**Squirting alarm clock for the bedside**

**Who and why**
- A student makers' club wants a bedside alarm clock for a member who sleeps through buzzers. It sounds first, then squirts water if nobody cancels.
- One sleeper, one pillow. The clock stands on a bedside table, indoors.

**What it must do**
- Hit a pillow 0.8 m away and 0.2 m below the outlet.
- Give at least 8 seconds of squirting per fill, with adjustable squirt length.
- Stop cleanly: no drip or running on afterwards.
- Show the time so that it can be read from the pillow, and show settings in words.
- Keep time when unplugged.
- Cancel by one control on top, found by feel.

**Water and wiring**
- Refill from a bottle with a 30 mm neck, without opening the whole clock.
- Overfilling must not wet the electronics.
- Everything that holds standing water comes out for rinsing without tools.

**Limits**
- At most 340 × 160 × 130 mm, closed, over everything that sticks out except the supply lead.
- At most 1.0 kg dry.
- Must not slide when switched on with one hand.
- Runs from the club's adapter: 13.5 V, 1 A, plug 5.5 × 2.1 mm. Draw at most 5.5 W.

**Quantity, maker and cost**
- One a year.
- The club does light woodwork and hobby electronics. It has no money for moulds, and assembly is by hand with ordinary tools.
- Materials and bought parts: about 120 euros.

## Design

## What the pillow and the water ask for

A level jet falls 0.2 m in √(2 × 0.2 / 9.81) = 0.20 s, so 0.8 m needs 4 m/s. I aim for 5 m/s. The other hard cases are a cup filled to its rim, which tries to siphon through a low nozzle, and a sleepy hand that pours too much beside live wiring.

## Decisions

**1. A fixed jet beside the display.** A motorised aiming axis would suit several targets. There is one pillow, so the user turns the box by hand. The jet leaves in the direction the displays face. The hose runs through the side wall into a small outside housing, so the valve and nozzle joints are outside the box. On the pressure side, only unbroken hose passes the wiring.

**2. A submersible pump in the cup.** A dry pump beside the cup needs a hole below the waterline. In line with the cup, its 40 mm body and 13 mm port would also stretch the 303 mm length to about 355 mm. I buy a sealed 12 V, 3.6 W unit rated 240 l/h and 3 m head. Its rotor runs in the water, so there is no shaft seal, and the impeller sits directly on it. Wired straight to the driver board, it could be lifted but not taken to the sink, so its leads part at a keyed plug outside the cup.

**3. A 2.5 mm jet bore.** Its area is 4.9 mm², so 5 m/s takes 25 ml/s. An air bleed returns an estimated 4 ml/s to the cup. At that total of 104 l/h a straight-line pump curve leaves 3 × (1 − 104/240) = 1.7 m, or 17 kPa. The jet needs 12.5 kPa, which leaves about 4 kPa for valve and hose; their loss at this flow is still to be measured. A 4 mm bore at 4 m/s would pass 181 l/h, leaving 7 kPa where the jet alone needs 8.
   - Hydraulic power is 29 ml/s × 17 kPa = 0.5 W. At 30 % impeller efficiency and an estimated 6,000 rpm that is 2.6 mN m, against an estimated 3 mN m rated.

**4. A spring check valve, no solenoid.** The cup's rim is 62 mm above the jet, which gives 0.6 kPa. The cartridge's 0.03 N spring on a 4.5 mm seat holds 1.9 kPa, and the pump can give 29. A solenoid valve would need its own driver and current. The 20 mm cartridge also reaches from the housing into the nozzle and keeps it in line.

**5. A bought food tub as the tank.** A made tank costs a mould or many sealed seams, so the cost aim settles this. The 0.5 l PP tub holds about 0.36 l to the fill level. About 0.1 l lies below the pump inlet, leaving 0.26 l.
   - The hose leaves through a sealing grommet above the fill level. A 1.2 mm bleed at its crest lets air out of the pump.
   - The overflow has a 6 mm bore, whose lower edge is 18 mm below the notch for the pump leads, and discharges under the box.
   - The tub's shallow well drops into a hole in the floor, so the tub is located but lifts out. A loose ring with a spigot sits on its rim.

**6. One sheet: 5 mm plywood.** Sheet stock suits one box a year and keeps material cost down. With 9 mm sheet the clock would weigh about 1.2 kg. Thinner sheet would give the hinge screws and glued edges less to hold. The price is that the snap-in switches cannot latch in 5 mm, so hot melt holds their bezels.
   - Height adds up as floor 5, cup 85, ring 5, gap 1, hatch frame 5 and lid 5: 106 mm.
   - The inner length of 254 mm divides into five fingers of 50.8 mm.

**7. A hatch in a loose lid.** The lid drops over four wall tabs and lifts off for rinsing. A hinged door over a 41 mm square opening takes the bottle. It opens to about 165° and lies on a strip, with its knob clear of the rear wall.

**8. Plug-in electronics.** The controller, clock with its own cell, and pump driver plug into a breadboard. A four-digit display shows the time, and a 16 × 2 text display shows the settings.
   - The driver board carries a 0.75 A fuse, a MOSFET for the pump and a step-down converter. A linear regulator would shed (12.7 − 5) × 0.15 = 1.2 W; the converter sheds about 0.1 W.
   - Its two pin strips have six and five ways. Turned round, the six-way strip cannot enter a rail's group of five holes.

**9. Two wires to the lid.** The cancel button and the squirt-length potentiometer share one analogue input. The potentiometer reads 0.21 to 0.96 V and the button 0 V. Lever connectors join the tether. The supply lead enters through a gland, with a cable tie behind it against pulling, and a rocker cuts everything but the clock's cell.

## Making

- **Panels, hatch, ring and housing:** laser-cut plywood, varnished. All outlines are flat. Glued notches get 0.2 mm play and the lid's get 0.6 mm. Screw holes are drilled, and the knob's is countersunk.
- **Nozzle and knob:** printed PETG, shaped to need no support, with bores drilled to size.
- **Driver board:** two-layer FR4, soldered by hand.
- **Bought:** pump, tub, hoses, valve, grommets, hinge, feet, switches, displays and modules.

## Assembly and rinsing

1. Stick the feet to the floor and glue on the long walls.
2. Fit displays, buttons, LED and buzzer to the front wall, then glue on both end walls.
3. Fit the rocker, gland, supply lead and tie.
4. Stick in the loaded breadboard.
5. Fit grommets and overflow to the cup. Lower in the cup, then the pump, and plug in its leads.
6. Thread the hose, push in the valve and glue on the nozzle. Glue the housing round the hose and bed the hose in hot melt.
7. Lay on the ring. Build the lid aside, join its tether, tuck in the connectors and close.

To rinse, switch off, lift off lid and ring, part the pump's plug, pull the hose off the pump and out of its grommet, then lift out pump and cup.

## Check against the brief

| Target | Verdict |
|---|---|
| 340 × 160 × 130 mm | Met without the tray: 303 × 144 × 118; to be measured with it |
| 1.0 kg dry | To be weighed with the tray; the clock alone is estimated at 0.85 kg, which leaves 0.15 kg |
| 0.8 m reach | To be tested; 5 m/s gives 1.0 m |
| 8 s per fill | To be tested; 0.26 l / 25 ml/s = 10 s, less if the larger overflow lowers the fill level |
| Sounds first, squirts if nobody cancels | Not shown: buzzer, pump driver and cancel button are fitted, but the controller's program must be tried with them |
| Adjustable squirt | Three-decade potentiometer fitted; that the program turns its reading into squirt length is to be shown too |
| No drip | To be tested; 0.6 kPa against 1.9 |
| Time readable, settings in words | 14 mm digits to be tried at the pillow; text display fitted |
| Keeps time unplugged | Met: clock cell |
| Cancel by feel | To be tested: the 16 mm square cap stands 9 mm proud of the lid, but so do the three narrower keys beside it |
| 30 mm bottle neck | Met: 41 mm opening |
| Overfill stays off wiring | Missed if pouring goes on faster than the drain, which a bottle easily does. The overflow must be enlarged or doubled to pass its measured pour, which may lower the fill level, and then be tested |
| Rinse without tools | Partly missed: cup and pump come out, the pump by the keyed plug on its leads; the hose is glued into the housing, stays full and can only be flushed. The hose must come out of the housing by hand, with its open end and bleed stopped on the way past the wiring |
| Does not slide | To be tested; rubber feet at friction 0.75 hold about 6 N dry, against an estimated 5 N at the rocker |
| 13.5 V, 1 A adapter; 5.5 W | The adapter's 1 A is met at an estimated 0.4 A, and the socket is 5.5 × 2.1 mm. The 5.5 W isn't shown: 0.4 A × 13.5 V = 5.4 W is too close for an estimate, so the draw must be measured with pump and displays on, and the displays dimmed during the squirt if it is over |
| One a year, no moulds | Met |
| About 120 euros | Not costed: the prices must be added up before release; the tub, single sheet and stock modules serve it |

Weak spots, all still open:
- The drain passes an estimated 20 ml/s. Above it the cup holds about 0.14 l more before water reaches the leads' notch. The overflow runs onto the table, where the supply joint lies and a lamp's mains lead may. A tray with raised pads for the feet must catch a 0.5 l bottle, the largest to refill from, below the box's floor: over 330 × 150 mm that is 10 mm deep, and the 12 mm of height left and the 3 mm feet give 15 mm, less the tray's own bottom. The feet's grip on the tray, and the tray's on the table, must be tried.
- No level sensor stops the water-lubricated pump from running dry. A float switch in the cup must be added.
- About 10 N on the open door's edge can lift the loose lid. It needs a catch that opens by hand.
- The hinge screws hold in only 5 mm of plywood and need a pull test.
- The driver board can still be plugged in one row too far out, so the row must be checked before switching on. A blanking pin, cut flush in row j, must bar that place.

The model that follows still lacks the larger overflow, the tray, the removable hose, the float switch, the lid catch and the blanking pin. I hold back the clock's release until all six are in and the open checks above are passed.

design.py (build123d, millimetres) builds the pieces and their assembly, and ends with product, the parts list, where each made piece names the folder of its shop programs. Its other words: bodies: what moves as one, the first standing still; joins: how the copies of a body hold; joints: a tree, each at 0 in the pose drawn; after: joints that move first; holds_by: the pair that keeps a setting, or hand, or load; loose: taken away before the rest moves; stops: copies that meet at the end of a range; springs: their two ends; cables: drawn only; order: each copy with the way it comes from, and how far; show: about six seconds of the product at work; slack: loose by nature, but captive; in_place: wound, tied or threaded where it sits; carries: the load of its use; yearly: how many are made in a year; spec: the ratings, loads, sizes and flows of such a product; turn: leaves its place by turning; drives: what moves each axis. Part 1 of 3:

FILE: design.py
import math

from build123d import *


# Box: x runs from the cup end to the display end, the nozzle wall faces -y, heights count from its underside
PLY = 5
INNER_L, BOX_W, BOX_H = 254, 127, 106
END_H = 108
FINGER = INNER_L / 5
GLUE_PLAY = 0.2
LID_PLAY = 0.6
FRONT_X = INNER_L / 2 + PLY
SIDE_Y = BOX_W / 2
FOOT_D, FOOT_H, FOOT_PITCH = 10, 3, (230, 100)  # rubber feet keep the aim and let the overflow run off

# Lid, in its own coordinates: underside on z = 0
LID_X, LID_Y = -6, -131
LID_TRIM_H = 9  # knob, hatch stop, keys and cancel button stand this high on the lid
HATCH_X, HATCH_Y = -70, -7
FRAME, FRAME_OPENING = 61, 41
DOOR, DOOR_GAP = 50, 1  # the swinging edge passes the lid by 0.5
HINGE_X = HATCH_X - (DOOR + DOOR_GAP) / 2
HINGE_L, HINGE_W, HINGE_T = 38, 32, 1.1
KNUCKLE_D, HINGE_PIN_D, KNUCKLES = 4.4, 2.2, 5
STOP_X = HINGE_W / 2 + 0.5  # from the hinge's pin to the strip that the open door lies on
STOP_RISE = LID_TRIM_H - KNUCKLE_D / 2
HATCH_OPEN = 180 - math.degrees(math.atan2(STOP_RISE, STOP_X) - math.asin(KNUCKLE_D / 2 / math.hypot(STOP_RISE, STOP_X)))
HINGE_HOLE_X, HINGE_HOLE_Y = 11, 13.5
HINGE_SCREW_D, HINGE_SCREW_L, HINGE_PILOT = 3, 6.5, 2.1  # threaded right through the plywood; the points are filed off
LID_PILOTS = [(HINGE_X - HINGE_HOLE_X, HATCH_Y + s * HINGE_HOLE_Y) for s in (-1, 1)]
DOOR_PILOTS = [(HINGE_X - HATCH_X + HINGE_HOLE_X, s * HINGE_HOLE_Y) for s in (-1, 1)]
KNOB_X = 15
KNOB_D, KNOB_FOOT_D = 13, 8
KNOB_SCREW_D, KNOB_SCREW_L, KNOB_PILOT, KNOB_CLEAR = 2.5, 10, 2.1, 2.7
KNOB_PILOT_L = KNOB_SCREW_L - PLY + 0.6
KEYS_X, KEYS_L, KEYS_W, KEYS_DEPTH, KEY_PITCH = 65, 21, 36, 21, 10
KEY_L, KEY_W, KEY_TRAVEL = 16, 8, 2
CANCEL_X, CANCEL_L, CANCEL_W, CANCEL_DEPTH = 99, 20, 19, 30
CANCEL_CAP, CANCEL_TRAVEL = 16, 3
KEYS_BACK, CANCEL_BACK = PLY + KEYS_DEPTH, PLY + CANCEL_DEPTH
CARD_PINS, CARD_Y, CARD_H = (-6, -2, 2, 6), -4, 4
CARD_PIN_L, SLEEVE_D, SLEEVE_L = 1.2, 2.8, 12
CANCEL_TAGS, CANCEL_TAG_Y, TAG_L = (-6, 0, 7), -8, 4
BEZEL_T, BEZEL_LAP = 2, 2
CUT_PLAY = 0.4  # of a cut-out round the part in it

# Cup, in its own coordinates: its shoulder rests on z = 0, and its well hangs in a hole of the floor
CUP_X, CUP_Y = -64, -3.7
CUP_H, CUP_WALL = 85, 1
CUP_WELL_R, CUP_FOOT_R, CUP_STEP_R, CUP_TOP_R, CUP_RIM_R = 31, 43, 44.5, 50, 53.5
CUP_WELL_H, CUP_WELL_SLOPE, CUP_STEP_H, CUP_STEP_W = 3, 2, 22.5, 1
CUP_SEAT_R = CUP_WELL_R + CUP_WELL_SLOPE + CUP_WALL / 2
RING_D, RING_BORE = 109, 77
SPIGOT_BORE, SPIGOT_GAP = 88, 28  # centres the loose ring in the cup's mouth
SEAT_PLAY = 0.6  # of the cup in the floor and of the spigot in the cup
HOSE_GROMMET, DRAIN_GROMMET, GROMMET_LIP = (14, 10), (11, 7), 2  # hole and bore; the lips are as wide as thick
NOTCH_W, NOTCH_H, NOTCH_ASIDE = 4.5, 2, 8  # in the rim beside the hose, for the pump leads
# The cup is filled to the lower edge of the overflow's grommet, 0.36 l. From 0.39 l, 18 below the notch, 20 ml/s run off under the box
DRAIN_ANGLE, DRAIN_R, DRAIN_Z = 172, 57, 68
ELBOW_D, ELBOW_BORE, ELBOW_IN, ELBOW_DOWN, DRAIN_L = 8.2, 6, 13, 20, 65

# Pump AD20P-1230C, in its own coordinates: base on z = 0, inlet toward +x
PUMP_X, PUMP_Y, PUMP_ANGLE = -60, -8, 20
PUMP_L, PUMP_W, PUMP_H = 40, 34, 34
PUMP_RIB_X, PUMP_RIB = (-8, 10), 2.5
PORT_D, PORT_BORE, PORT_L, OUTLET_X = 8, 5.5, 13, 13
BARB_D, BARB_PITCH, BARBS = 8.8, 3, 3
ROTOR_Z, VOLUTE_X, VOLUTE_D = 20, 5, 23
WELL_D, WELL_END, WELL_WALL = 13, -11, 1
MAGNET_D, MAGNET_L, MAGNET_X = 12, 12, -10
SHAFT_D, BUSH_D = 2, 4
IMPELLER_D, BLADES = 21, 6
CORE_L, CORE_ARM, CORE_PITCH = 10, 4, 19
COIL_Z, COIL_H, COIL_BUILD = 6, 6.4, 2.5
PUMP_WALL = 1.6
PUMP_LEADS = [(-PUMP_L / 2, 13, z) for z in (17, 19)]
PUMP_PLUG_L, PUMP_PLUG_W, PUMP_PLUG_H, PUMP_PLUG_RIB = 20, 7, 6, 1.2  # parts the leads outside the cup, so that the pump comes out for rinsing

# Hose, nozzle and nozzle housing
HOSE_D, HOSE_BORE = 11, 8
HOSE_BEND_R, HOSE_HEADING = 29, 25  # the bends are set in hot water, so that they neither kink nor spring back on the pump
HOSE_CREST_L = 9  # straight, through the grommet that holds it
HOSE_TURN, HOSE_TURN_X = 65, 91  # the bend into the housing
HOSE_LEADS, HOSE_WAY = (20, 21), [(27, 17, 86), (55, -4, 42)]  # the curve from the crest down to that bend
BLEED_D, BLEED_DIP = 1.2, 30  # lets the air out of the pump as the cup fills; inside the cup, 11 above the fill level
CHANNEL_W, CHANNEL_H = 11.5, 11.2
HOUSING_X, HOUSING_L = 60, 70.5
JET_Y, JET_Z = -SIDE_Y - CHANNEL_W / 2, 27.5
HOSE_SLOT_L = 30
NOZZLE_X, NOZZLE_D, NOZZLE_L = 133.5, 13.6, 12
NOSE_D, NOSE_L = 6.5, 5
NOZZLE_SOCKET, JET_D = 7, 2.5  # 23 to 27 ml/s at about 5 m/s, which carries 1 m from a bedside table
# The check valve opens at 2 kPa: the pump gives 29, and a cup full to its rim 0.6, so the hose neither siphons nor drips
VALVE_D, VALVE_L, VALVE_BORE, VALVE_SEAT_D, VALVE_SEAT_Z = 8.2, 20, 7, 4.5, 5
POPPET_D, POPPET_T, POPPET_STEM_D, POPPET_LIFT, VALVE_GUIDE_Z = 5.4, 1.2, 1.6, 1.5, 13
VALVE_SPRING_D, VALVE_WIRE = 4, 0.15  # 8 coils, 10 long when free: it presses the poppet with 0.03 N
VALVE_SPRING_Z = VALVE_SEAT_Z + POPPET_T

# Front wall
LCD_Z = 82
LCD_W, LCD_H, PCB = 80, 36, 1.6
LCD_HOLES = (75, 31)
LCD_BEZEL_W, LCD_BEZEL_H, LCD_FRONT = 71.3, 24.3, 7.6
LCD_PIN_X, LCD_PIN_Y, LCD_PINS = -32, 15.5, 16
LCD_TABS = (29, LCD_BEZEL_H - 0.5, 3, 2)
BUTTON_Z, BUTTON_PITCH = 49, 30
BUTTON_BODY_D, BUTTON_DEPTH = 9.5, 16
BUTTON_BUSH_D, BUTTON_THREAD, BUTTON_TRAVEL = 7, 0.75, 1.5  # M7 x 0.75 bush
DIGITS_Y, DIGITS_Z = -11, 26
DIGITS_W, DIGITS_H, DIGITS_T, DIGITS_BOARD_H = 50, 19, 8, 27
LED_Y, LED_D, RESISTOR_L = 22, 5, 14
SMALL_RESISTOR_D, SMALL_RESISTOR_L, SMALL_RESISTOR_LEAD = 1.9, 3.4, 0.45
BUZZER_Y, BUZZER_Z, BUZZER_D, BUZZER_T = 32, 66, 20, 8
BUZZER_PAD = 2  # foam tape
BUZZER_PINS = [(-3.8, 0), (3.8, 0)]

# Rear wall
ROCKER_Y, ROCKER_Z = 37, 75
ROCKER_L, ROCKER_W, ROCKER_DEPTH = 26, 22, 15
ROCKER_TILT = 8
ROCKER_TABS, ROCKER_TAB_L = (-4, 8), 9
CORE_D = 1.7  # each core of the flat twin lead
GLAND_Y, GLAND_Z = 40, 18
GLAND_D, GLAND_PITCH, GLAND_THREAD_L, GLAND_AF, GLAND_H = 12, 1.5, 15, 15, 20  # M12 x 1.5 cable gland
GLAND_BORE, GLAND_SEAL_Z, GLAND_SEAL_L, GLAND_SQUEEZE = 7.8, 9, 9, 0.3  # seal with a slot for flat cable
LOCKNUT_AF, LOCKNUT_T = 18, 5
TIE_W, TIE_T, TIE_HEAD, TIE_GAP = 2.5, 1, (5, 3.6, 4.7), 0.5

# Breadboard, 2.54 grid: 30 columns, rows a to j and two pairs of rails
GRID = 2.54
BREAD_X, BREAD_Y, BREAD_ANGLE = 38, 8, 38
BREAD_L, BREAD_W, BREAD_H, COLUMNS = 83, 55, 9, 30
ROWS = dict(zip("abcdefghij", (-5.5, -4.5, -3.5, -2.5, -1.5, 1.5, 2.5, 3.5, 4.5, 5.5)))
RAILS = {"near-": -9.5, "near+": -8.5, "far-": 8.5, "far+": 9.5}
PIN, PIN_L, CONTACT = 0.64, 6, 0.6
STRIP_W, STRIP_H, STRIP_COVER = 1.6, 6, 1.2  # spring contacts
SPACER_H, PLUG_W, PLUG_H = 2.5, 2.4, 14
NANO_L, NANO_W, NANO_PINS = 43.2, 17.8, 15
CLOCK_L, CLOCK_W, CLOCK_COLUMN = 25.8, 21.7, 22
CELL_D, CELL_T, CELL_AT = 12.5, 2, (5, -7.5, PCB)  # CR1220
DRIVER_L, DRIVER_W, DRIVER_CORNER, DRIVER_COLUMN = 34, 22, 1, 23.5  # pump driver board
DRIVER_HEADERS = {"J3": (-3 * GRID, -8.5), "J4": (3.5 * GRID, -8.5 + 4 * GRID)}
DRIVER_TERMINALS = {"J1": (-11.5, 6.8), "J2": (0.5, 6.8)}
HEADER_PINS, HEADER_DRILL = 5, 1
DRIVER_WAYS = {"J3": 6, "J4": HEADER_PINS}  # J3 keys the board: turned round, its six pins don't enter a rail's group of five holes
TERMINAL_PITCH, TERMINAL_DRILL, TERMINAL_W, TERMINAL_H = 5, 1.3, 7.6, 10
LEVER_L, LEVER_W, LEVER_H, LEVER_PITCH = 19, 13.2, 8.4, 5.6
LEVER_MOUTH = 8
SPLICE_D, SPLICE_ENDS = 3, [(17, 1, 94), (-8, 28, 88)]  # heat-shrink sleeve on the red supply wire
LEVER_PIVOT = Location((10, 0, LEVER_H / 2 - 1.5), (90, 0, 0))
LCD_PIN_ROW = [(LCD_PIN_X + k * GRID, LCD_PIN_Y) for k in range(LCD_PINS)]
DIGITS_PIN_ROW = [((k - 1.5) * GRID, DIGITS_BOARD_H / 2 - 2) for k in range(4)]
PIN_ROOT = -PCB - SPACER_H

ON_FLOOR = (Align.CENTER, Align.CENTER, Align.MIN)
HANGING = (Align.CENTER, Align.CENTER, Align.MAX)


def hole_at(column, row):
    """A contact of the breadboard, from its middle."""
    return ((column - (COLUMNS - 1) / 2) * GRID, (ROWS | RAILS)[row] * GRID)


def hung(x, y, z, heading, roll):
    """The place of a part that its wires carry."""
    return BOX * Pos(x, y, z) * Rot(0, 0, heading) * Rot(roll, 0, 0)


def spot(place, x=0, y=0, z=0):
    """A point of a placed part, in the product."""
    return [round(v, 3) for v in (place * Pos(x, y, z)).position]


def way(place, x=0, y=0, z=1):
    """A direction of a placed part, in the product."""
    return [round(v, 4) for v in ((place * Pos(x, y, z)).position - place.position).normalized()]


def cup_r(z):
    """The cup's inside radius at a height above its step."""
    return CUP_TOP_R - (CUP_TOP_R - CUP_STEP_R - CUP_STEP_W) * (CUP_H - z) / (CUP_H - CUP_STEP_H)


def cup_port(point, heading):
    """Where a level line from a point in the cup meets the middle of its wall: z points outward and y up."""
    ahead = Vector(1, 0, 0).rotate(Axis.Z, heading)
    along, aside = point.dot(ahead), point.cross(ahead).Z
    reach = math.sqrt((cup_r(point.Z) + CUP_WALL / 2) ** 2 - aside ** 2) - along
    return Location(Plane(point + ahead * reach, x_dir=ahead.rotate(Axis.Z, 90), z_dir=ahead))


# Where the parts stand
BOX = Pos(0, 0, FOOT_H)
FRONT = BOX * Location(Plane.YZ.offset(FRONT_X))
REAR = BOX * Location(Plane.YZ.offset(-FRONT_X))
LID = Location((LID_X, LID_Y, LID_TRIM_H + PLY), (180, 0, 0))
HATCH = LID * Pos(HATCH_X, HATCH_Y, 0)
HINGE = LID * Pos(HINGE_X, HATCH_Y, PLY)
STOP = HINGE * Pos(-STOP_X - PLY, 0, 0) * Location(Plane.YZ)
KEYS = LID * Pos(KEYS_X, 0, PLY)
SLEEVES = [KEYS * Location((CARD_PINS[-1] - SMALL_RESISTOR_LEAD, k * KEY_PITCH + CARD_Y - PCB / 2 - CARD_PIN_L - SLEEVE_D / 2, -KEYS_BACK - CARD_H / 2), (0, -90, 0)) for k in (-1, 1)]
CANCEL = LID * Pos(CANCEL_X, 0, PLY)
CUP = BOX * Pos(CUP_X, CUP_Y, PLY)
PUMP = BOX * Location((PUMP_X, PUMP_Y, PLY + CUP_WALL - CUP_WELL_H), (0, 0, PUMP_ANGLE))
PUMP_AXIS = PUMP * Pos(0, 0, ROTOR_Z) * Rot(0, 90, 0)
HOSE = Pos(*spot(PUMP, OUTLET_X, 0, PUMP_H + PORT_L))
CREST = HOSE * Rot(0, 0, HOSE_HEADING) * Pos(HOSE_BEND_R, 0, HOSE_BEND_R)
BLEED = CREST * Location((-2, 0, 0), (90 + BLEED_DIP, 0, 0))
HOSE_PORT = cup_port(CREST.position - CUP.position, HOSE_HEADING)
DRAIN_PORT = cup_port(Vector(0, 0, DRAIN_Z), DRAIN_ANGLE)
GAP_ANGLE = math.degrees(math.atan2(HOSE_PORT.position.Y, HOSE_PORT.position.X))
ELBOW = CUP * Rot(0, 0, DRAIN_ANGLE) * Pos(DRAIN_R, 0, DRAIN_Z)
DRAIN = ELBOW * Pos(0, 0, BARBS * BARB_PITCH + 2 - ELBOW_DOWN - DRAIN_L)
NOZZLE = BOX * Location((NOZZLE_X, JET_Y, JET_Z), (0, 90, 0))
VALVE = NOZZLE * Pos(0, 0, NOZZLE_SOCKET - VALVE_L)
LCD = FRONT * Pos(0, LCD_Z, -LCD_FRONT)
DIGITS = FRONT * Pos(DIGITS_Y, DIGITS_Z, -DIGITS_T)
BUTTONS = [FRONT * Pos(k * BUTTON_PITCH, BUTTON_Z, 0) for k in (-1, 0, 1)]
LED = FRONT * Pos(LED_Y, DIGITS_Z, -PLY - 1)
BUZZER = FRONT * Pos(BUZZER_Y, BUZZER_Z, -LCD_FRONT - PCB - BUZZER_PAD) * Rot(180, 0, 0)
ROCKER = REAR * Pos(ROCKER_Y, ROCKER_Z, 0) * Rot(180, 0, 0)
GLAND = REAR * Pos(GLAND_Y, GLAND_Z, 0) * Rot(180, 0, 0)
TIE = GLAND * Pos(0, 0, -GLAND_THREAD_L - TIE_GAP - TIE_HEAD[2] / 2)
INLET = hung(-236, 93, 5.5 - FOOT_H, 145, 0) * Rot(0, 90, 0)
BREAD = BOX * Location((BREAD_X, BREAD_Y, PLY + BREAD_H), (0, 0, BREAD_ANGLE))
NANO = BREAD * Pos(hole_at(7, "d")[0], 0.5 * GRID, SPACER_H)
CLOCK = BREAD * Pos(*hole_at(CLOCK_COLUMN, "a"), SPACER_H)
DRIVER = BREAD * Pos(hole_at(DRIVER_COLUMN, "i")[0], hole_at(0, "i")[1] - DRIVER_HEADERS["J3"][1], SPACER_H)
TRIMMER = BREAD * Pos(*hole_at(28, "e"), 0)
PULL_UP = BREAD * Pos(*hole_at(3, "a"), 0)
TERMINALS = [DRIVER * Pos(x, y, PCB) for x, y in DRIVER_TERMINALS.values()]
CONNECTORS = [hung(-19, -95, 78, 180, 60), hung(-12, -103, 77, -100, -55), hung(27, -33, 91, -124, -55),
              hung(12, 46, PLY + LEVER_H / 2, 180, 0), hung(112, 36, PLY + LEVER_H / 2, 180, 0)]
TETHER_PLUG = CONNECTORS[1] * Location((LEVER_MOUTH, -LEVER_PITCH / 2, -1), (0, -90, 0))
PUMP_PLUG = hung(56, -43.5, 85, -24, 0)
RESISTOR = LED * Pos(GRID / 2 + 0.25 + RESISTOR_L / 2, 0, -3.5)
SPLICE_RUN = Vector(SPLICE_ENDS[1]) - Vector(SPLICE_ENDS[0])
SPLICE = BOX * Location(Plane(SPLICE_ENDS[0], z_dir=SPLICE_RUN))


# Plywood pieces: each lies flat on z = 0

def fingered_panel(length, play):
    """Floor or lid, with two notches in each long edge for the walls' tabs."""
    with BuildSketch() as panel:
        Rectangle(length, BOX_W)
        with GridLocations(2 * FINGER, BOX_W, 2, 2):
            Rectangle(FINGER + play, 2 * PLY + play, mode=Mode.SUBTRACT)
    return panel.sketch


def long_wall():
    with BuildSketch() as wall:
        with Locations((0, BOX_H / 2)):
            Rectangle(INNER_L, BOX_H - 2 * PLY)
            with GridLocations(2 * FINGER, 0, 2, 1):
                Rectangle(FINGER, BOX_H)
    return wall.sketch


def make_floor():
    with BuildPart() as floor:
        extrude(fingered_panel(INNER_L, GLUE_PLAY), amount=PLY)
        with BuildSketch():
            with Locations((CUP_X, CUP_Y)):  # seat for the well of the cup, which lifts out to be emptied and rinsed
                Circle(CUP_SEAT_R + SEAT_PLAY / 2)
            with Locations((-INNER_L / 2, DRAIN.position.Y)):  # way out for the overflow hose and for spilt water
                SlotCenterToCenter(INNER_L + 2 * DRAIN.position.X, HOSE_D + 2)
        extrude(amount=PLY, mode=Mode.SUBTRACT)
    return floor.part


def make_far_wall():
    with BuildPart() as wall:
        extrude(long_wall(), amount=PLY)
    return wall.part


def make_nozzle_wall():
    with BuildPart() as wall:
        extrude(long_wall(), amount=PLY)
        with BuildSketch():  # the hose passes into the housing
            with Locations((HOUSING_X + HOSE_SLOT_L / 2, JET_Z)):
                RectangleRounded(HOSE_SLOT_L, HOSE_D + 1, 3)
        extrude(amount=PLY, mode=Mode.SUBTRACT)
    return wall.part


def make_front_wall():
    with BuildPart() as wall:
        with BuildSketch():
            Rectangle(BOX_W, END_H, align=(Align.CENTER, Align.MIN))
            with Locations((0, LCD_Z)):  # window for the bezel of a 1602 LCD
                Rectangle(LCD_BEZEL_W + CUT_PLAY, LCD_BEZEL_H + CUT_PLAY, mode=Mode.SUBTRACT)
            with Locations((DIGITS_Y, DIGITS_Z)):  # window for a 0.56 inch four-digit display
                Rectangle(DIGITS_W + CUT_PLAY, DIGITS_H + CUT_PLAY, mode=Mode.SUBTRACT)
            with Locations((0, BUTTON_Z)):
                with GridLocations(BUTTON_PITCH, 0, 3, 1):
                    Circle((BUTTON_BUSH_D + CUT_PLAY) / 2, mode=Mode.SUBTRACT)
            with Locations((LED_Y, DIGITS_Z)):
                Circle((LED_D + CUT_PLAY) / 2, mode=Mode.SUBTRACT)
        extrude(amount=PLY)
    return wall.part


def make_rear_wall():
    with BuildPart() as wall:
        with BuildSketch():
            Rectangle(BOX_W, END_H, align=(Align.CENTER, Align.MIN))
            with Locations((ROCKER_Y, ROCKER_Z)):
                Rectangle(ROCKER_L + CUT_PLAY, ROCKER_W + CUT_PLAY, mode=Mode.SUBTRACT)
            with Locations((GLAND_Y, GLAND_Z)):  # hole for an M12 cable gland
                Circle((GLAND_D + CUT_PLAY) / 2, mode=Mode.SUBTRACT)
        extrude(amount=PLY)
    return wall.part


def make_lid():
    with BuildPart() as lid:
        extrude(fingered_panel(INNER_L - LID_PLAY, LID_PLAY), amount=PLY)
        with BuildSketch():
            with Locations((HATCH_X, HATCH_Y)):
                Rectangle(DOOR + 2 * DOOR_GAP, DOOR + 2 * DOOR_GAP)
            with Locations((KEYS_X, 0)):
                Rectangle(KEYS_L + CUT_PLAY, KEYS_W + CUT_PLAY)
            with Locations((CANCEL_X, 0)):
                Rectangle(CANCEL_L + CUT_PLAY, CANCEL_W + CUT_PLAY)
        extrude(amount=PLY, mode=Mode.SUBTRACT)
        with Locations(*LID_PILOTS):
            Hole(HINGE_PILOT / 2)
    return lid.part


def make_hatch_frame():
    with BuildPart() as frame:
        with BuildSketch():
            Rectangle(FRAME, FRAME)
            Rectangle(FRAME_OPENING, FRAME_OPENING, mode=Mode.SUBTRACT)
        extrude(amount=PLY)
    return frame.part


def make_hatch_stop():
    """Stands on edge behind the hinge: the open door lies on it, with its knob clear of the rear wall."""
    with BuildPart() as stop:
        with BuildSketch():
            Rectangle(HINGE_L, LID_TRIM_H, align=(Align.CENTER, Align.MIN))
        extrude(amount=PLY)
    return stop.part


def make_hatch_door():
    with BuildPart() as door:
        Box(DOOR, DOOR, PLY, align=ON_FLOOR)
        with Locations(*DOOR_PILOTS):
            Hole(HINGE_PILOT / 2)
        with Locations(Location((KNOB_X, 0, 0), (180, 0, 0))):
            CounterSinkHole(KNOB_CLEAR / 2, KNOB_SCREW_D, counter_sink_angle=90)
    return door.part


def make_cup_ring():
    with BuildPart() as ring:
        with BuildSketch():
            Circle(RING_D / 2)
            Circle(RING_BORE / 2, mode=Mode.SUBTRACT)
        extrude(amount=PLY)
    return ring.part


def make_ring_spigot():
    """An open hoop under the ring; its gap, at +x, lies over the hose."""
    with BuildPart() as spigot:
        with BuildSketch():
            Circle(round(cup_r(CUP_H - PLY) - SEAT_PLAY / 2, 1))
            Circle(SPIGOT_BORE / 2, mode=Mode.SUBTRACT)
            Rectangle(RING_D, SPIGOT_GAP, align=(Align.MIN, Align.CENTER), mode=Mode.SUBTRACT)
        extrude(amount=PLY)
    return spigot.part


def make_housing_plate():
    """Top and bottom of the nozzle housing; y = 0 lies against the box."""
    with BuildPart() as plate:
        with BuildSketch():
            Rectangle(HOUSING_L, CHANNEL_W + PLY, align=(Align.CENTER, Align.MAX))
            with Locations((0, -CHANNEL_W)):
                Rectangle(HOUSING_L / 3 + GLUE_PLAY, PLY, align=(Align.CENTER, Align.MAX), mode=Mode.SUBTRACT)
        extrude(amount=PLY)
    return plate.part


def make_housing_side():
    with BuildPart() as side:
        with BuildSketch():
            Rectangle(HOUSING_L, CHANNEL_H)
            Rectangle(HOUSING_L / 3, CHANNEL_H + 2 * PLY)
        extrude(amount=PLY)
    return side.part


def make_housing_end():
    with BuildPart() as end:
        with BuildSketch():
            Rectangle(CHANNEL_W + PLY, CHANNEL_H + 2 * PLY, align=(Align.MAX, Align.CENTER))
        extrude(amount=PLY)
    return end.part


# Printed pieces

def make_nozzle():
    """A cap on the end of an 8 x 11 hose: socket, 45 degree funnel and jet bore."""
    socket_r = (HOSE_D + 0.1) / 2
    with BuildPart() as nozzle:
        Cylinder(NOZZLE_D / 2, NOZZLE_L, align=ON_FLOOR)
        Cylinder(NOSE_D / 2, NOZZLE_L + NOSE_L, align=ON_FLOOR)
        with BuildSketch(Plane.XZ):
            Polygon((0, 0), (socket_r + 0.2, 0), (socket_r, 0.2), (socket_r, NOZZLE_SOCKET), (JET_D / 2, NOZZLE_SOCKET + socket_r - JET_D / 2),
                    (JET_D / 2, NOZZLE_L + NOSE_L), (0, NOZZLE_L + NOSE_L), align=None)
        revolve(axis=Axis.Z, mode=Mode.SUBTRACT)
    return nozzle.part


def make_knob():
    neck, flare = LID_TRIM_H / 2, (KNOB_D - KNOB_FOOT_D) / 2
    with BuildPart() as knob:
        with BuildSketch(Plane.XZ):
            Polygon((0, 0), (KNOB_FOOT_D / 2, 0), (KNOB_FOOT_D / 2, neck), (KNOB_D / 2, neck + flare), (KNOB_D / 2, LID_TRIM_H), (0, LID_TRIM_H), align=None)
        revolve(axis=Axis.Z)
        chamfer(knob.edges().sort_by(Axis.Z)[-1], 0.5)
        Cylinder(KNOB_PILOT / 2, KNOB_PILOT_L, align=ON_FLOOR, mode=Mode.SUBTRACT)
    return knob.part


# Pump driver board

def make_driver_board():
    with BuildPart() as board:
        with BuildSketch():
            RectangleRounded(DRIVER_L, DRIVER_W, DRIVER_CORNER)
            for reference, middle in DRIVER_HEADERS.items():
                with Locations(middle):
                    with GridLocations(GRID, 0, DRIVER_WAYS[reference], 1):
                        Circle(HEADER_DRILL / 2, mode=Mode.SUBTRACT)
            with Locations(*DRIVER_TERMINALS.values()):
                with GridLocations(TERMINAL_PITCH, 0, 2, 1):
                    Circle(TERMINAL_DRILL / 2, mode=Mode.SUBTRACT)
        extrude(amount=PCB)
    return board.part


# Bought: the pump. Rotor pieces, shaft and seal lie along z, which is the pump's x.

PUMP_BORE = Plane.YZ.shift_origin((0, 0, ROTOR_Z))


def pump_block(x0, x1):
    with BuildPart() as block:
        with BuildSketch(Plane.YZ.offset(x0)):
            RectangleRounded(PUMP_W, PUMP_H, 2, align=(Align.CENTER, Align.MIN))
        extrude(amount=x1 - x0)
        with Locations(*[(x, 0, PUMP_H / 2) for x in PUMP_RIB_X if x0 < x < x1]):
            Box(1.2, PUMP_W + 2 * PUMP_RIB, PUMP_H - 6)
    return block.part


def make_pump_housing():
    with BuildPart() as housing:
        add(pump_block(-PUMP_L / 2, VOLUTE_X))
        with BuildSketch(Plane.YZ.offset(-PUMP_L / 2)):  # the potted room of stator and board
            with Locations((0, PUMP_H / 2)):
                Rectangle(PUMP_W - 2 * PUMP_WALL, PUMP_H - 2 * PUMP_WALL)
        extrude(amount=PUMP_L / 2 + VOLUTE_X - PUMP_WALL, mode=Mode.SUBTRACT)
        with BuildSketch(PUMP_BORE.offset(VOLUTE_X)):  # rotor well
            Circle(WELL_D / 2 + WELL_WALL)
        extrude(amount=WELL_END - 3 - VOLUTE_X)
        with BuildSketch(PUMP_BORE.offset(VOLUTE_X)):  # spigot for the volute
            Circle(VOLUTE_D / 2)
        extrude(amount=3.5)
        with BuildSketch(PUMP_BORE.offset(VOLUTE_X + 1)):  # groove for the O-ring
            Circle(VOLUTE_D / 2)
            Circle(VOLUTE_D / 2 - 0.8, mode=Mode.SUBTRACT)
        extrude(amount=1.4, mode=Mode.SUBTRACT)
        with BuildSketch(PUMP_BORE.offset(WELL_END)):
            Circle(WELL_D / 2)
        extrude(amount=PUMP_L, mode=Mode.SUBTRACT)
        with BuildSketch(PUMP_BORE.offset(WELL_END)):
            Circle(SHAFT_D / 2)
        extrude(amount=-2, mode=Mode.SUBTRACT)
        with BuildSketch(Plane.XY.offset(PUMP_H)):  # recess for the rating plate
            with Locations((-6, 0)):
                RectangleRounded(18, 26, 1.5)
            with Locations((-15, 2)):
                Circle(3)
        extrude(amount=-0.5, mode=Mode.SUBTRACT)
    return housing.part


def make_pump_volute():
    front = PUMP_L / 2
    with BuildPart() as volute:
        add(pump_block(VOLUTE_X, front))
        with BuildSketch(PUMP_BORE.offset(front)):
            Circle(PORT_D / 2)
        extrude(amount=PORT_L)
        with BuildSketch(PUMP_BORE.offset(front)):  # collar of the inlet
            Circle(HOSE_D / 2 + 1)
        extrude(amount=2)
        with Locations((OUTLET_X, 0, PUMP_H)):
            Cylinder(HOSE_D / 2 + 0.5, 2, align=ON_FLOOR)
            Cylinder(PORT_D / 2, PORT_L - BARB_PITCH, align=ON_FLOOR)
        with Locations(*[(OUTLET_X, 0, PUMP_H + PORT_L - k * BARB_PITCH) for k in range(BARBS)]):  # barbs for a hose of 8 bore
            Cone(BARB_D / 2, PORT_D / 2 - 0.2, BARB_PITCH, align=HANGING)
        with BuildSketch(PUMP_BORE.offset(VOLUTE_X)):
            Circle(VOLUTE_D / 2)
        extrude(amount=front - VOLUTE_X - 3, mode=Mode.SUBTRACT)
        with BuildSketch(PUMP_BORE.offset(VOLUTE_X)):
            Circle(PORT_BORE / 2 + 0.5)
        extrude(amount=PUMP_L, mode=Mode.SUBTRACT)
        with Locations((OUTLET_X, 0, ROTOR_Z)):
            Cylinder(PORT_BORE / 2, PUMP_H, align=ON_FLOOR, mode=Mode.SUBTRACT)
        with BuildSketch(PUMP_BORE.offset(front - 2)):  # three-armed support of the shaft
            Circle(SHAFT_D / 2 + 0.6)
            with PolarLocations(2.3, 3, 90):
                Rectangle(2.4, 0.7)
            Circle(SHAFT_D / 2, mode=Mode.SUBTRACT)
        extrude(amount=2)
    return volute.part


def make_pump_cover():
    with BuildPart() as cover:
        with BuildSketch(Plane.YZ.offset(-PUMP_L / 2)):
            with Locations((0, PUMP_H / 2)):
                Rectangle(PUMP_W - 2 * PUMP_WALL, PUMP_H - 2 * PUMP_WALL)
        extrude(amount=PUMP_WALL)
    return cover.part


def make_pump_stator():
    """U-shaped stack of laminations whose poles embrace the rotor well."""
    with BuildPart() as stator:
        with BuildSketch(Plane.YZ.offset(MAGNET_X + (MAGNET_L - CORE_L) / 2)):
            with Locations((0, PUMP_WALL)):
                Rectangle(CORE_PITCH + CORE_ARM, CORE_ARM, align=(Align.CENTER, Align.MIN))
                with GridLocations(CORE_PITCH, 0, 2, 1):
                    Rectangle(CORE_ARM, ROTOR_Z, align=(Align.CENTER, Align.MIN))
            with Locations((0, ROTOR_Z)):
                Rectangle(CORE_PITCH + CORE_ARM, MAGNET_D)
                Circle(WELL_D / 2 + WELL_WALL, mode=Mode.SUBTRACT)
        extrude(amount=CORE_L)
    return stator.part


def make_pump_coil():
    with BuildPart() as coil:
        with BuildSketch():
            RectangleRounded(CORE_L + 2 * COIL_BUILD - 1, CORE_ARM + 2 * COIL_BUILD, 2)
            Rectangle(CORE_L, CORE_ARM, mode=Mode.SUBTRACT)
        extrude(amount=COIL_H)
    return coil.part


def make_pump_board():
    with BuildPart() as board:
        with BuildSketch(Plane.YZ.offset(-PUMP_L / 2 + PUMP_WALL)):
            with Locations((0, PUMP_H / 2)):
                Rectangle(PUMP_W - 2 * PUMP_WALL, PUMP_H - 2 * PUMP_WALL - 4)
        extrude(amount=1)
        with Locations((-16.6, 0, 8)):  # commutation chip
            Box(1.6, 5, 4)
        with Locations((-12.5, 0, ROTOR_Z + WELL_D / 2 + WELL_WALL + 1)):  # Hall element beside the well
            Box(10, 4, 1.5)
    return board.part


def make_pump_shaft():
    with BuildPart() as shaft:
        with Locations((0, 0, WELL_END - 2)):
            Cylinder(SHAFT_D / 2, PUMP_L / 2 - WELL_END + 2, align=ON_FLOOR)
    return shaft.part


def make_pump_seal():
    with BuildPart() as seal:
        with Locations((0, 0, VOLUTE_X + 1.7)):
            Torus(VOLUTE_D / 2 - 0.4, 0.5)
    return seal.part


def make_pump_bush():
    with BuildPart() as bush:
        with BuildSketch(Plane.XY.offset(WELL_END + 0.2)):
            Circle(BUSH_D / 2)
            Circle(SHAFT_D / 2 + 0.02, mode=Mode.SUBTRACT)
        extrude(amount=PUMP_L / 2 - 2.4 - WELL_END)
    return bush.part


def make_pump_magnet():
    with BuildPart() as magnet:
        with BuildSketch(Plane.XY.offset(MAGNET_X)):
            Circle(MAGNET_D / 2)
            Circle(BUSH_D / 2, mode=Mode.SUBTRACT)
        extrude(amount=MAGNET_L)
    return magnet.part


def make_pump_impeller():
    with BuildPart() as impeller:
        with BuildSketch(Plane.XY.offset(MAGNET_X + MAGNET_L)):
            Circle(BUSH_D / 2 + 1)
        extrude(amount=OUTLET_X - MAGNET_X - MAGNET_L)
        with BuildSketch(Plane.XY.offset(OUTLET_X - 3)):
            with PolarLocations((IMPELLER_D + BUSH_D) / 4, BLADES):
                Rectangle((IMPELLER_D - BUSH_D) / 2, 1)
        extrude(amount=6)
        Hole(BUSH_D / 2)
    return impeller.part


# Bought: cup, grommets and overflow

def make_cup():
    """A moulded food tub with a shallow well, a step and a flat rim. The two holes and the notch are punched by hand."""
    step_r, under_step, under_rim = CUP_STEP_R + CUP_STEP_W, CUP_STEP_H - CUP_WALL, CUP_H - CUP_WALL
    well_floor = CUP_WALL - CUP_WELL_H
    with BuildPart() as cup:
        with BuildSketch(Plane.XZ) as wall:
            Polygon((0, -CUP_WELL_H), (CUP_SEAT_R - CUP_WELL_SLOPE, -CUP_WELL_H), (CUP_SEAT_R, 0), (CUP_FOOT_R + CUP_WALL, 0),
                    (CUP_STEP_R + CUP_WALL, under_step), (cup_r(under_step) + CUP_WALL, under_step), (cup_r(under_rim) + CUP_WALL, under_rim),
                    (CUP_RIM_R, under_rim), (CUP_RIM_R, CUP_H), (CUP_TOP_R, CUP_H), (step_r, CUP_STEP_H), (CUP_STEP_R, CUP_STEP_H),
                    (CUP_FOOT_R, CUP_WALL), (CUP_WELL_R + CUP_WELL_SLOPE, CUP_WALL), (CUP_WELL_R, well_floor), (0, well_floor), align=None)
            for corner, radius in ((CUP_FOOT_R, 2), (CUP_FOOT_R + CUP_WALL, 2 + CUP_WALL)):
                fillet([v for v in wall.vertices() if math.isclose(v.X, corner)], radius)
        revolve(axis=Axis.Z)
        with BuildSketch(Plane(HOSE_PORT)):
            Circle(HOSE_GROMMET[0] / 2)
            with Locations((NOTCH_ASIDE, CUP_H - HOSE_PORT.position.Z)):
                RectangleRounded(NOTCH_W, 2 * NOTCH_H, 0.5)
        with BuildSketch(Plane(DRAIN_PORT)):
            Circle(DRAIN_GROMMET[0] / 2)
        extrude(amount=2 * PLY, both=True, mode=Mode.SUBTRACT)
    return cup.part


def cup_band(lip):
    """The cup's upper wall, thicker by lip on each side."""
    with BuildPart() as band:
        with BuildSketch(Plane.XZ):
            Polygon((cup_r(CUP_STEP_H) - lip, CUP_STEP_H), (cup_r(CUP_STEP_H) + CUP_WALL + lip, CUP_STEP_H),
                    (CUP_TOP_R + CUP_WALL + lip, CUP_H), (CUP_TOP_R - lip, CUP_H), align=None)
        revolve(axis=Axis.Z)
    return band.part


def make_grommet(port, hole, bore):
    """As it sits in the cup's round wall, in the cup's coordinates. Its bore is about 1 under what it grips and seals."""
    with BuildPart() as groove:
        add(cup_band(0))
        with Locations(port):
            Cylinder(hole / 2, 4 * PLY, mode=Mode.SUBTRACT)
    with BuildPart() as grommet:
        add(cup_band(GROMMET_LIP))
        with Locations(port):
            Cylinder(hole / 2 + GROMMET_LIP, 4 * PLY, mode=Mode.INTERSECT)
            Cylinder(bore / 2, 4 * PLY, mode=Mode.SUBTRACT)
        add(groove.part, mode=Mode.SUBTRACT)
    return grommet.part


def make_hose_grommet():
    return make_grommet(HOSE_PORT, *HOSE_GROMMET)


def make_overflow_grommet():
    return make_grommet(DRAIN_PORT, *DRAIN_GROMMET)


def make_overflow_elbow():
    """For a hose of 8 bore. The corner is the origin; the short leg points to -x, into the cup."""
    legs = [(Rot(0, -90, 0), ELBOW_IN, 1), (Rot(180, 0, 0), ELBOW_DOWN, BARBS)]
    with BuildPart() as elbow:
        Box(ELBOW_D + 1, ELBOW_D + 1, ELBOW_D + 1)
        fillet(elbow.edges(), 1)
        for leg, length, barbs in legs:
            with Locations(leg):
                Cylinder(ELBOW_D / 2, length - BARB_PITCH, align=ON_FLOOR)
                with Locations(*[(0, 0, length - k * BARB_PITCH) for k in range(barbs)]):
                    Cone(BARB_D / 2, PORT_D / 2 - 0.2, BARB_PITCH, align=HANGING)
        with Locations(legs[0][0]):
            Cylinder(ELBOW_BORE / 2, ELBOW_IN, align=ON_FLOOR, mode=Mode.SUBTRACT)
        with Locations((0, 0, ELBOW_BORE / 2 + 0.2)):
            Cylinder(ELBOW_BORE / 2 + 0.1, 2 * ELBOW_DOWN, align=HANGING, mode=Mode.SUBTRACT)
    return elbow.part


def make_overflow_hose():
    with BuildPart() as hose:
        Cylinder(HOSE_D / 2, DRAIN_L, align=ON_FLOOR)
        Hole(HOSE_BORE / 2)
    return hose.part


# Bought: hose and check valve

def hose_path():
    """Centre line from the pump's outlet, whose tip is the origin, to the nozzle."""
    turn = math.radians(HOSE_TURN)
    origin, ahead = HOSE.position - BOX.position, Vector(way(CREST, 1, 0, 0))
    crest = CREST.position - BOX.position
    outside = crest + ahead * HOSE_CREST_L
    bend_in = Vector(HOSE_TURN_X - HOSE_BEND_R * math.sin(turn), JET_Y + HOSE_BEND_R * (1 - math.cos(turn)), JET_Z)
    bend_out, slant = Vector(HOSE_TURN_X, JET_Y, JET_Z), Vector(math.cos(turn), -math.sin(turn), 0)
    with BuildLine() as path:
        Line((0, 0, 2 - PORT_L), (0, 0, 0))
        TangentArc((0, 0, 0), crest - origin, tangent=(0, 0, 1))
        Line(crest - origin, outside - origin)
        Bezier(*[Vector(p) - origin for p in (outside, outside + ahead * HOSE_LEADS[0], *HOSE_WAY, bend_in - slant * HOSE_LEADS[1], bend_in)])
        TangentArc(bend_in - origin, bend_out - origin, tangent=slant)
        Line(bend_out - origin, Vector(NOZZLE_X + NOZZLE_SOCKET, JET_Y, JET_Z) - origin)
    return path.wire()


def make_hose():
    with BuildPart() as hose:
        with BuildSketch(Plane.XY.offset(2 - PORT_L)):
            Circle(HOSE_D / 2)
            Circle(HOSE_BORE / 2, mode=Mode.SUBTRACT)
        sweep(path=hose_path())
        with Locations(HOSE.inverse() * BLEED):
            Cylinder(BLEED_D / 2, HOSE_D, align=ON_FLOOR, mode=Mode.SUBTRACT)
    return hose.part


def make_check_valve():
    """A cartridge in the hose's end; the water runs toward +z. It reaches from the housing into the nozzle, and so keeps that in line."""
    with BuildPart() as valve:
        Cylinder(VALVE_D / 2, VALVE_L, align=ON_FLOOR)
        chamfer(valve.edges().sort_by(Axis.Z)[0], 0.5)
        with Locations((0, 0, VALVE_SEAT_Z)):
            Cylinder(VALVE_BORE / 2, VALVE_L, align=ON_FLOOR, mode=Mode.SUBTRACT)
        Hole(VALVE_SEAT_D / 2)
        with BuildSketch(Plane.XY.offset(VALVE_GUIDE_Z)):  # three-armed guide of the stem, and seat of the spring
            Circle(POPPET_STEM_D / 2 + 0.5)
            with PolarLocations(VALVE_D / 4, 3):
                Rectangle(VALVE_BORE / 2, 0.6)
            Circle(POPPET_STEM_D / 2 + 0.05, mode=Mode.SUBTRACT)
        extrude(amount=3)
    return valve.part


def make_valve_poppet():
    with BuildPart() as poppet:
        with Locations((0, 0, VALVE_SEAT_Z)):
            Cylinder(POPPET_D / 2, POPPET_T, align=ON_FLOOR)
            Cylinder(POPPET_STEM_D / 2 + 0.4, VALVE_GUIDE_Z - VALVE_SEAT_Z - POPPET_LIFT, align=ON_FLOOR)
            Cylinder(POPPET_STEM_D / 2, VALVE_GUIDE_Z - VALVE_SEAT_Z + 3, align=ON_FLOOR)
    return poppet.part


def make_valve_spring():
    with BuildPart() as spring:
        Cylinder(VALVE_SPRING_D / 2, VALVE_GUIDE_Z - VALVE_SPRING_Z, align=ON_FLOOR)
        Hole(VALVE_SPRING_D / 2 - VALVE_WIRE)
    return spring.part


# Bought: feet, hinge and screws

def make_foot():
    with BuildPart() as foot:
        Cone(0.42 * FOOT_D, FOOT_D / 2, FOOT_H, align=HANGING)
    return foot.part


def hinge_leaf(side, knuckles):
    pitch, leaf_w = HINGE_L / KNUCKLES, (HINGE_W - KNUCKLE_D) / 2 - 0.2
    with BuildPart() as leaf:
        with Locations((side * (HINGE_W - leaf_w) / 2, 0, 0)):
            Box(leaf_w, HINGE_L, HINGE_T, align=ON_FLOOR)
        for k in knuckles:
            y = (k + 0.5) * pitch - HINGE_L / 2
            with Locations((side * (KNUCKLE_D / 4 + 0.1), y, 0)):
                Box(KNUCKLE_D / 2 + 0.2, pitch - 0.15, HINGE_T, align=ON_FLOOR)
            with Locations(Location((0, y, KNUCKLE_D / 2), (90, 0, 0))):
                Cylinder(KNUCKLE_D / 2, pitch - 0.15)
        with Locations(*[(side * HINGE_HOLE_X, s * HINGE_HOLE_Y, HINGE_T) for s in (-1, 1)]):
            CounterSinkHole(HINGE_SCREW_D / 2 + 0.15, HINGE_SCREW_D - 0.25, counter_sink_angle=90)
    return leaf.part


def make_hinge_fixed_leaf():
    with BuildPart() as leaf:
        add(hinge_leaf(-1, range(0, KNUCKLES, 2)))
        with Locations(Location((0, 0, KNUCKLE_D / 2), (90, 0, 0))):
            Cylinder(HINGE_PIN_D / 2, HINGE_L)
    return leaf.part


def make_hinge_moving_leaf():
    with BuildPart() as leaf:
        add(hinge_leaf(1, range(1, KNUCKLES, 2)))
        with Locations(Location((0, 0, KNUCKLE_D / 2), (90, 0, 0))):
            Cylinder(HINGE_PIN_D / 2 + 0.03, HINGE_L, mode=Mode.SUBTRACT)
    return leaf.part


def make_wood_screw(d, length, point):
    with BuildPart() as screw:
        with BuildSketch(Plane.XZ):
            Polygon((0, 0), (d, 0), (d / 2, -d / 2), (d / 2, point - length), (d / 2 - point * 0.38, -length), (0, -length), align=None)
        revolve(axis=Axis.Z)
        with PolarLocations(0, 2, 0, 180):  # cross recess
            Box(d, d / 5, d / 3, align=HANGING, mode=Mode.SUBTRACT)
    return screw.part


# Bought: switches. The panel's outer face is z = 0.

def snap_in_body(length, width, depth):
    """Bezel and body. The wings latch only behind a panel of 3 at most: in the plywood they stay squeezed, and the bezel is glued."""
    with BuildPart() as body:
        Box(length + 2 * BEZEL_LAP, width + 2 * BEZEL_LAP, BEZEL_T, align=ON_FLOOR)
        chamfer(body.faces().sort_by(Axis.Z)[-1].edges(), 0.5)
        Box(length, width, depth, align=HANGING)
        with BuildSketch(Plane.XZ):
            Polygon((length / 2, -1), ((length + CUT_PLAY) / 2, -3.4), (length / 2, -PLY - 6), align=None)
            mirror(about=Plane.YZ)
        extrude(amount=width / 5, both=True)
    return body.part


def make_key_block():
    """Push-button potentiometer of three decades."""
    with BuildPart() as block:
        add(snap_in_body(KEYS_L, KEYS_W, KEYS_BACK))
        with Locations((0, 0, BEZEL_T)):
            with GridLocations(0, KEY_PITCH, 1, 3):
                Box(KEY_L + 0.2, KEY_W + 0.2, BEZEL_T + 2 + KEY_TRAVEL, align=HANGING, mode=Mode.SUBTRACT)
        with BuildSketch(Plane.XY.offset(-KEYS_BACK)):  # seams between the sections and end caps
            with GridLocations(0, KEY_PITCH, 1, 4):
                Rectangle(KEYS_L, 0.4)
        extrude(amount=1, mode=Mode.SUBTRACT)
        with Locations((0, 0, -KEYS_BACK)):
            with GridLocations(KEYS_L, KEY_PITCH, 2, 4):
                Box(2, 0.4, KEYS_DEPTH - 7, align=ON_FLOOR, mode=Mode.SUBTRACT)
        with BuildSketch(Plane.XY.offset(-KEYS_BACK)):  # sunk panel of the last section, and grooves in the end caps
            with Locations((0, KEY_PITCH + 1)):
                Rectangle(KEYS_L - 2, KEY_PITCH - 4)
            with GridLocations(KEYS_L / 2, KEYS_W, 2, 2):
                Rectangle(1.2, 4)
        extrude(amount=0.6, mode=Mode.SUBTRACT)
    return block.part


def make_key_card():
    """Ceramic resistor card of one decade, with its four pins."""
    with BuildPart() as card:
        Box(KEYS_L - 4, PCB, CARD_H, align=HANGING)
        with Locations(*[Location((x, -PCB / 2, -CARD_H / 2), (90, 0, 0)) for x in CARD_PINS]):
            Cylinder(0.5, CARD_PIN_L, align=ON_FLOOR)
    return card.part


def make_sleeve(d, bore, length):
    """Heat-shrink tube over a soldered joint."""
    with BuildPart() as sleeve:
        Cylinder(d / 2, length, align=ON_FLOOR)
        Hole(bore / 2)
    return sleeve.part


def make_series_resistor():
    """Lies in a sleeve, along z; one lead leaves that and is bent over to the potentiometer's pin."""
    with BuildPart() as resistor:
        with Locations((0, 0, SLEEVE_L / 3)):
            Cylinder(SMALL_RESISTOR_D / 2, SMALL_RESISTOR_L)
        with Locations((0, 0, -SMALL_RESISTOR_LEAD)):
            Cylinder(SMALL_RESISTOR_LEAD / 2, 0.75 * SLEEVE_L, align=ON_FLOOR)
            Box(SMALL_RESISTOR_LEAD, SLEEVE_D / 2, SMALL_RESISTOR_LEAD, align=(Align.CENTER, Align.MIN, Align.CENTER))
    return resistor.part

def make_key(length, width):
    with BuildPart() as key:
        with Locations((0, 0, -2)):
            Box(length, width, LID_TRIM_H + 2, align=ON_FLOOR)
        chamfer(key.faces().sort_by(Axis.Z)[-1].edges(), 0.8)
    return key.part


def make_cancel_switch():
    with BuildPart() as switch:
        add(snap_in_body(CANCEL_L, CANCEL_W, CANCEL_BACK))
        with Locations((0, 0, BEZEL_T)):
            Box(CANCEL_CAP + 0.2, CANCEL_CAP + 0.2, BEZEL_T + 2 + CANCEL_TRAVEL, align=HANGING, mode=Mode.SUBTRACT)
        with BuildSketch(Plane.XY.offset(-CANCEL_BACK)):  # pockets of the contact blocks and the lamp
            with Locations((0, 6.5)):
                Rectangle(CANCEL_L - 3, 3.5)
            with Locations((-3.5, 0), (2, 0)):
                Rectangle(4, 5)
            with GridLocations(CANCEL_L - 4, 0, 2, 1):
                Rectangle(1.5, 7)
        extrude(amount=3, mode=Mode.SUBTRACT)
        with Locations(*[(x, CANCEL_TAG_Y, -CANCEL_BACK) for x in CANCEL_TAGS]):
            Box(2.8, 0.5, TAG_L, align=HANGING)
        with PolarLocations(0, 2):
            add(make_cancel_clip(), mode=Mode.SUBTRACT)
    return switch.part


def make_cancel_clip():
    """Steel mounting clip round each side of the cancel switch."""
    with BuildPart() as clip:
        with BuildSketch(Plane.XY.offset(-PLY)):
            with Locations((0, -CANCEL_W / 2)):
                Rectangle(CANCEL_L, 5, align=(Align.CENTER, Align.MIN))
            Rectangle(CANCEL_L - 1, CANCEL_W - 1, mode=Mode.SUBTRACT)
        extrude(amount=-0.7 * CANCEL_DEPTH)
        with Locations((0, -CANCEL_W / 2, -PLY - 9)):
            Box(CANCEL_L / 2, 2, 10, mode=Mode.SUBTRACT)
    return clip.part


def make_rocker_housing():
    with BuildPart() as housing:
        add(snap_in_body(ROCKER_L, ROCKER_W, ROCKER_DEPTH))
        with Locations((0, 0, BEZEL_T)):
            Box(ROCKER_L - 2.4, ROCKER_W - 1.8, BEZEL_T + 5, align=HANGING, mode=Mode.SUBTRACT)
        with Locations(Location((0, 0, BEZEL_T / 2), (90, 0, 0))):
            Cylinder(0.65, ROCKER_W - 0.8, mode=Mode.SUBTRACT)
        with Locations(*[(x, 0, -ROCKER_DEPTH) for x in ROCKER_TABS]):
            Box(0.8, 6.3, 4, align=ON_FLOOR, mode=Mode.SUBTRACT)
    return housing.part


def make_rocker_tab():
    """6.3 x 0.8 push-on tab; the switch's back is z = 0."""
    with BuildPart() as tab:
        with Locations((0, 0, 4)):
            Box(0.8, 6.3, ROCKER_TAB_L + 4, align=HANGING)
        chamfer(tab.edges().filter_by(Axis.X).group_by(Axis.Z)[0], 1)
        with Locations(Location((0, 0, 4 - ROCKER_TAB_L), (0, 90, 0))):
            Hole(0.8)
    return tab.part


def make_rocker():
    r = ROCKER_L / 2 - 1.4
    high = 1.4 + r * math.tan(math.radians(ROCKER_TILT))
    with BuildPart() as rocker:
        with BuildSketch(Plane.XZ):
            Circle(r)
            Polygon((0, 1.4), (-r, high), (-r, -2), (r, -2), (r, high), align=None, mode=Mode.INTERSECT)
        extrude(amount=ROCKER_W / 2 - 1, both=True)
        Cylinder(0.6, ROCKER_W - 0.9, rotation=(90, 0, 0))
    return rocker.part


def make_button_body():
    with BuildPart() as body:
        with Locations((0, 0, -PLY)):
            Cylinder(BUTTON_BODY_D / 2, BUTTON_DEPTH - PLY, align=HANGING)
            Cylinder(BUTTON_BODY_D / 2 + 0.75, 1.5, align=HANGING)
            Cylinder(BUTTON_BUSH_D / 2, PLY + 3, align=ON_FLOOR)
        with Locations((0, 0, -0.5 - BUTTON_TRAVEL)):
            Cylinder(2.05, PLY + 3, align=ON_FLOOR, mode=Mode.SUBTRACT)
        with Locations((-2.5, 0, -BUTTON_DEPTH), (2.5, 0, -BUTTON_DEPTH)):
            Box(0.5, 2, TAG_L, align=HANGING)
    return body.part


def make_button_plunger():
    with BuildPart() as plunger:
        with Locations((0, 0, -0.5)):
            Cylinder(2, 6, align=ON_FLOOR)
        with Locations((0, 0, 3 + BUTTON_TRAVEL)):
            Cylinder(3.2, 4, align=ON_FLOOR)
        fillet(plunger.edges().sort_by(Axis.Z)[-1], 1)
    return plunger.part


def make_button_nut():
    with BuildPart() as nut:
        with BuildSketch():
            RegularPolygon(5, 6, major_radius=False)
            Circle(BUTTON_BUSH_D / 2, mode=Mode.SUBTRACT)
        extrude(amount=2)
    return nut.part


# Bought: displays, lamp and buzzer. A board's front face is z = 0.

def make_lcd_board():
    with BuildPart() as board:
        Box(LCD_W, LCD_H, PCB, align=HANGING)
        with GridLocations(*LCD_HOLES, 2, 2):
            Hole(1.25)
        with Locations(*LCD_PIN_ROW):
            Hole(HEADER_DRILL / 2)
        with GridLocations(*LCD_TABS):
            Box(3, 0.5, PCB, align=HANGING, mode=Mode.SUBTRACT)
        with Locations((2.5 - LCD_W / 2, 0, -PCB)):  # chip resistors of the contrast ladder
            with GridLocations(0, 2, 1, 5):
                Box(2, 1.2, 0.5, align=HANGING)
        with Locations((LCD_W / 2 - 7, 0, -PCB)):  # chip resistor of the backlight
            Box(3.2, 1.6, 0.6, align=HANGING)
    return board.part


def make_lcd_backlight():
    """The white end of the light guide, beside the bezel."""
    with BuildPart() as end:
        with BuildSketch():
            with Locations((-LCD_BEZEL_W / 2, 0)):
                Trapezoid(20, 5, 60, rotation=90, align=(Align.CENTER, Align.MIN))
        extrude(amount=LCD_FRONT - PLY - 0.2)
    return end.part


def make_lcd_bezel():
    with BuildPart() as bezel:
        Box(LCD_BEZEL_W, LCD_BEZEL_H, LCD_FRONT, align=ON_FLOOR)
        Box(LCD_BEZEL_W - 1, LCD_BEZEL_H - 1, LCD_FRONT - 0.5, align=ON_FLOOR, mode=Mode.SUBTRACT)
        Box(64.5, 16, LCD_FRONT, align=ON_FLOOR, mode=Mode.SUBTRACT)
        with GridLocations(*LCD_TABS):  # tabs through the board, twisted behind it
            Box(3, 0.5, PCB, align=HANGING)
            with Locations(Location((0, 0, -PCB), (0, 0, 35))):
                Box(4, 0.5, 1.8, align=HANGING)
    return bezel.part


def make_lcd_screen():
    with BuildPart() as screen:
        Box(LCD_BEZEL_W - 1, LCD_BEZEL_H - 1, LCD_FRONT - 0.5, align=ON_FLOOR)
        with Locations((0, 0, LCD_FRONT - 0.5)):
            with GridLocations(3.55, 5.95, 16, 2):
                Box(2.95, 5.55, 0.5)
    return screen.part


def make_lcd_chip():
    with BuildPart() as chip:
        Cylinder(6.5, 1.5, align=HANGING)
        fillet(chip.edges().sort_by(Axis.Z)[0], 1.2)
    return chip.part


def make_lcd_header():
    with BuildPart() as header:
        with Locations(*[(x, y, -PCB) for x, y in LCD_PIN_ROW]):
            Box(GRID, GRID, SPACER_H, align=HANGING)
            Box(PIN, PIN, SPACER_H, align=HANGING, mode=Mode.SUBTRACT)
    return header.part


def make_lcd_pins():
    with BuildPart() as pins:
        with Locations(*[(x, y, 1) for x, y in LCD_PIN_ROW]):
            Box(PIN, PIN, 1 - PIN_ROOT + PIN_L, align=HANGING)
    return pins.part


def make_digits_face():
    with BuildPart() as face:
        Box(DIGITS_W, DIGITS_H, DIGITS_T, align=ON_FLOOR)
        extrude(segments(), amount=-0.5, mode=Mode.SUBTRACT)
    return face.part


def segments():
    with BuildSketch(Plane.XY.offset(DIGITS_T)) as bars:
        with GridLocations(DIGITS_W / 4, 0, 4, 1):
            with GridLocations(0, 6.4, 1, 3):
                Rectangle(5, 1.3)
            with GridLocations(6.8, 6.4, 2, 2):
                Rectangle(1.3, 5)
    return bars.sketch


def make_digits_segments():
    with BuildPart() as bars:
        extrude(segments(), amount=-0.5)
    return bars.part


def make_digits_board():
    with BuildPart() as board:
        Box(DIGITS_W, DIGITS_BOARD_H, PCB, align=HANGING)
        with Locations((0, -2, -PCB)):  # HT16K33 driver
            Box(18, 7.5, 2.3, align=HANGING)
        with Locations(*[(x, y, -PCB) for x, y in DIGITS_PIN_ROW]):
            Box(GRID, GRID, SPACER_H, align=HANGING)
            Box(PIN, PIN, SPACER_H + PIN_L, align=HANGING)
    return board.part


def make_led():
    with BuildPart() as led:
        Cylinder(LED_D / 2, 8.6, align=ON_FLOOR)
        fillet(led.edges().sort_by(Axis.Z)[-1], LED_D / 2 - 0.15)
        Cylinder(2.9, 1, align=ON_FLOOR)
        with GridLocations(GRID, 0, 2, 1):
            Box(0.5, 0.5, 4, align=HANGING)
    return led.part


def make_resistor():
    with BuildPart() as resistor:
        Cylinder(1.2, 6.3, rotation=(0, 90, 0))
        fillet(resistor.edges().filter_by(GeomType.CIRCLE), 0.6)
        Cylinder(0.3, RESISTOR_L, rotation=(0, 90, 0))
    return resistor.part


def make_pull_up():
    """Its leads are bent down into two contacts; the first is the origin."""
    span, high = 3 * GRID, SMALL_RESISTOR_D
    with BuildPart() as resistor:
        with Locations(Location((0, -span / 2, high), (90, 0, 0))):
            Cylinder(SMALL_RESISTOR_D / 2, SMALL_RESISTOR_L)
            Cylinder(SMALL_RESISTOR_LEAD / 2, span)
        with Locations((0, 0, high + PIN / 2), (0, -span, high + PIN / 2)):  # as thick as a pin
            Box(PIN, PIN, high + PIN_L, align=HANGING)
    return resistor.part


def make_buzzer():
    with BuildPart() as buzzer:
        Cylinder(BUZZER_D / 2, BUZZER_T, align=ON_FLOOR)
        fillet(buzzer.edges().sort_by(Axis.Z)[-1], 0.8)
        Box(10, 4, BUZZER_PAD, align=HANGING)
        with Locations((0, 0, BUZZER_T)):  # sound port
            Hole(1, 3)
        with Locations(*[(x, y, BUZZER_T) for x, y in BUZZER_PINS]):
            Box(PIN, PIN, PIN_L, align=ON_FLOOR)
    return buzzer.part


# Bought: breadboard and what is plugged into it. A module's underside is z = 0.

CONTACTS = [hole_at(c, r) for c in range(COLUMNS) for r in ROWS] + [hole_at(c, r) for c in range(COLUMNS) if c % 6 for r in RAILS]


def contact_strips():
    """A strip under each five holes of a column, and one under each rail."""
    with BuildSketch(Plane.XY.offset(-STRIP_COVER)) as strips:
        with Locations(*[hole_at(c, r) for c in range(COLUMNS) for r in "ch"]):
            Rectangle(STRIP_W, 4 * GRID + STRIP_W)
        with Locations(*[hole_at(COLUMNS / 2, r) for r in RAILS]):
            Rectangle((COLUMNS - 2) * GRID + STRIP_W, STRIP_W)
    return strips.sketch


def make_breadboard():
    with BuildPart() as board:
        Box(BREAD_L, BREAD_W, BREAD_H, align=HANGING)
        with Locations(*[(-BREAD_L / 2, y, -BREAD_H) for y in (-21, 0, 21)]):  # lugs that link boards
            Box(3, 4, 6, align=ON_FLOOR)
        Box(BREAD_L, 2.5, 2, align=HANGING, mode=Mode.SUBTRACT)
        extrude(contact_strips(), amount=-STRIP_H, mode=Mode.SUBTRACT)
        with Locations(*CONTACTS):
            Box(1, 1, 2 * STRIP_COVER, align=HANGING, mode=Mode.SUBTRACT)
    return board.part


def make_breadboard_contacts():
    with BuildPart() as contacts:
        extrude(contact_strips(), amount=-STRIP_H)
        with Locations(*CONTACTS):
            Box(CONTACT, CONTACT, BREAD_H, align=HANGING, mode=Mode.SUBTRACT)
    return contacts.part
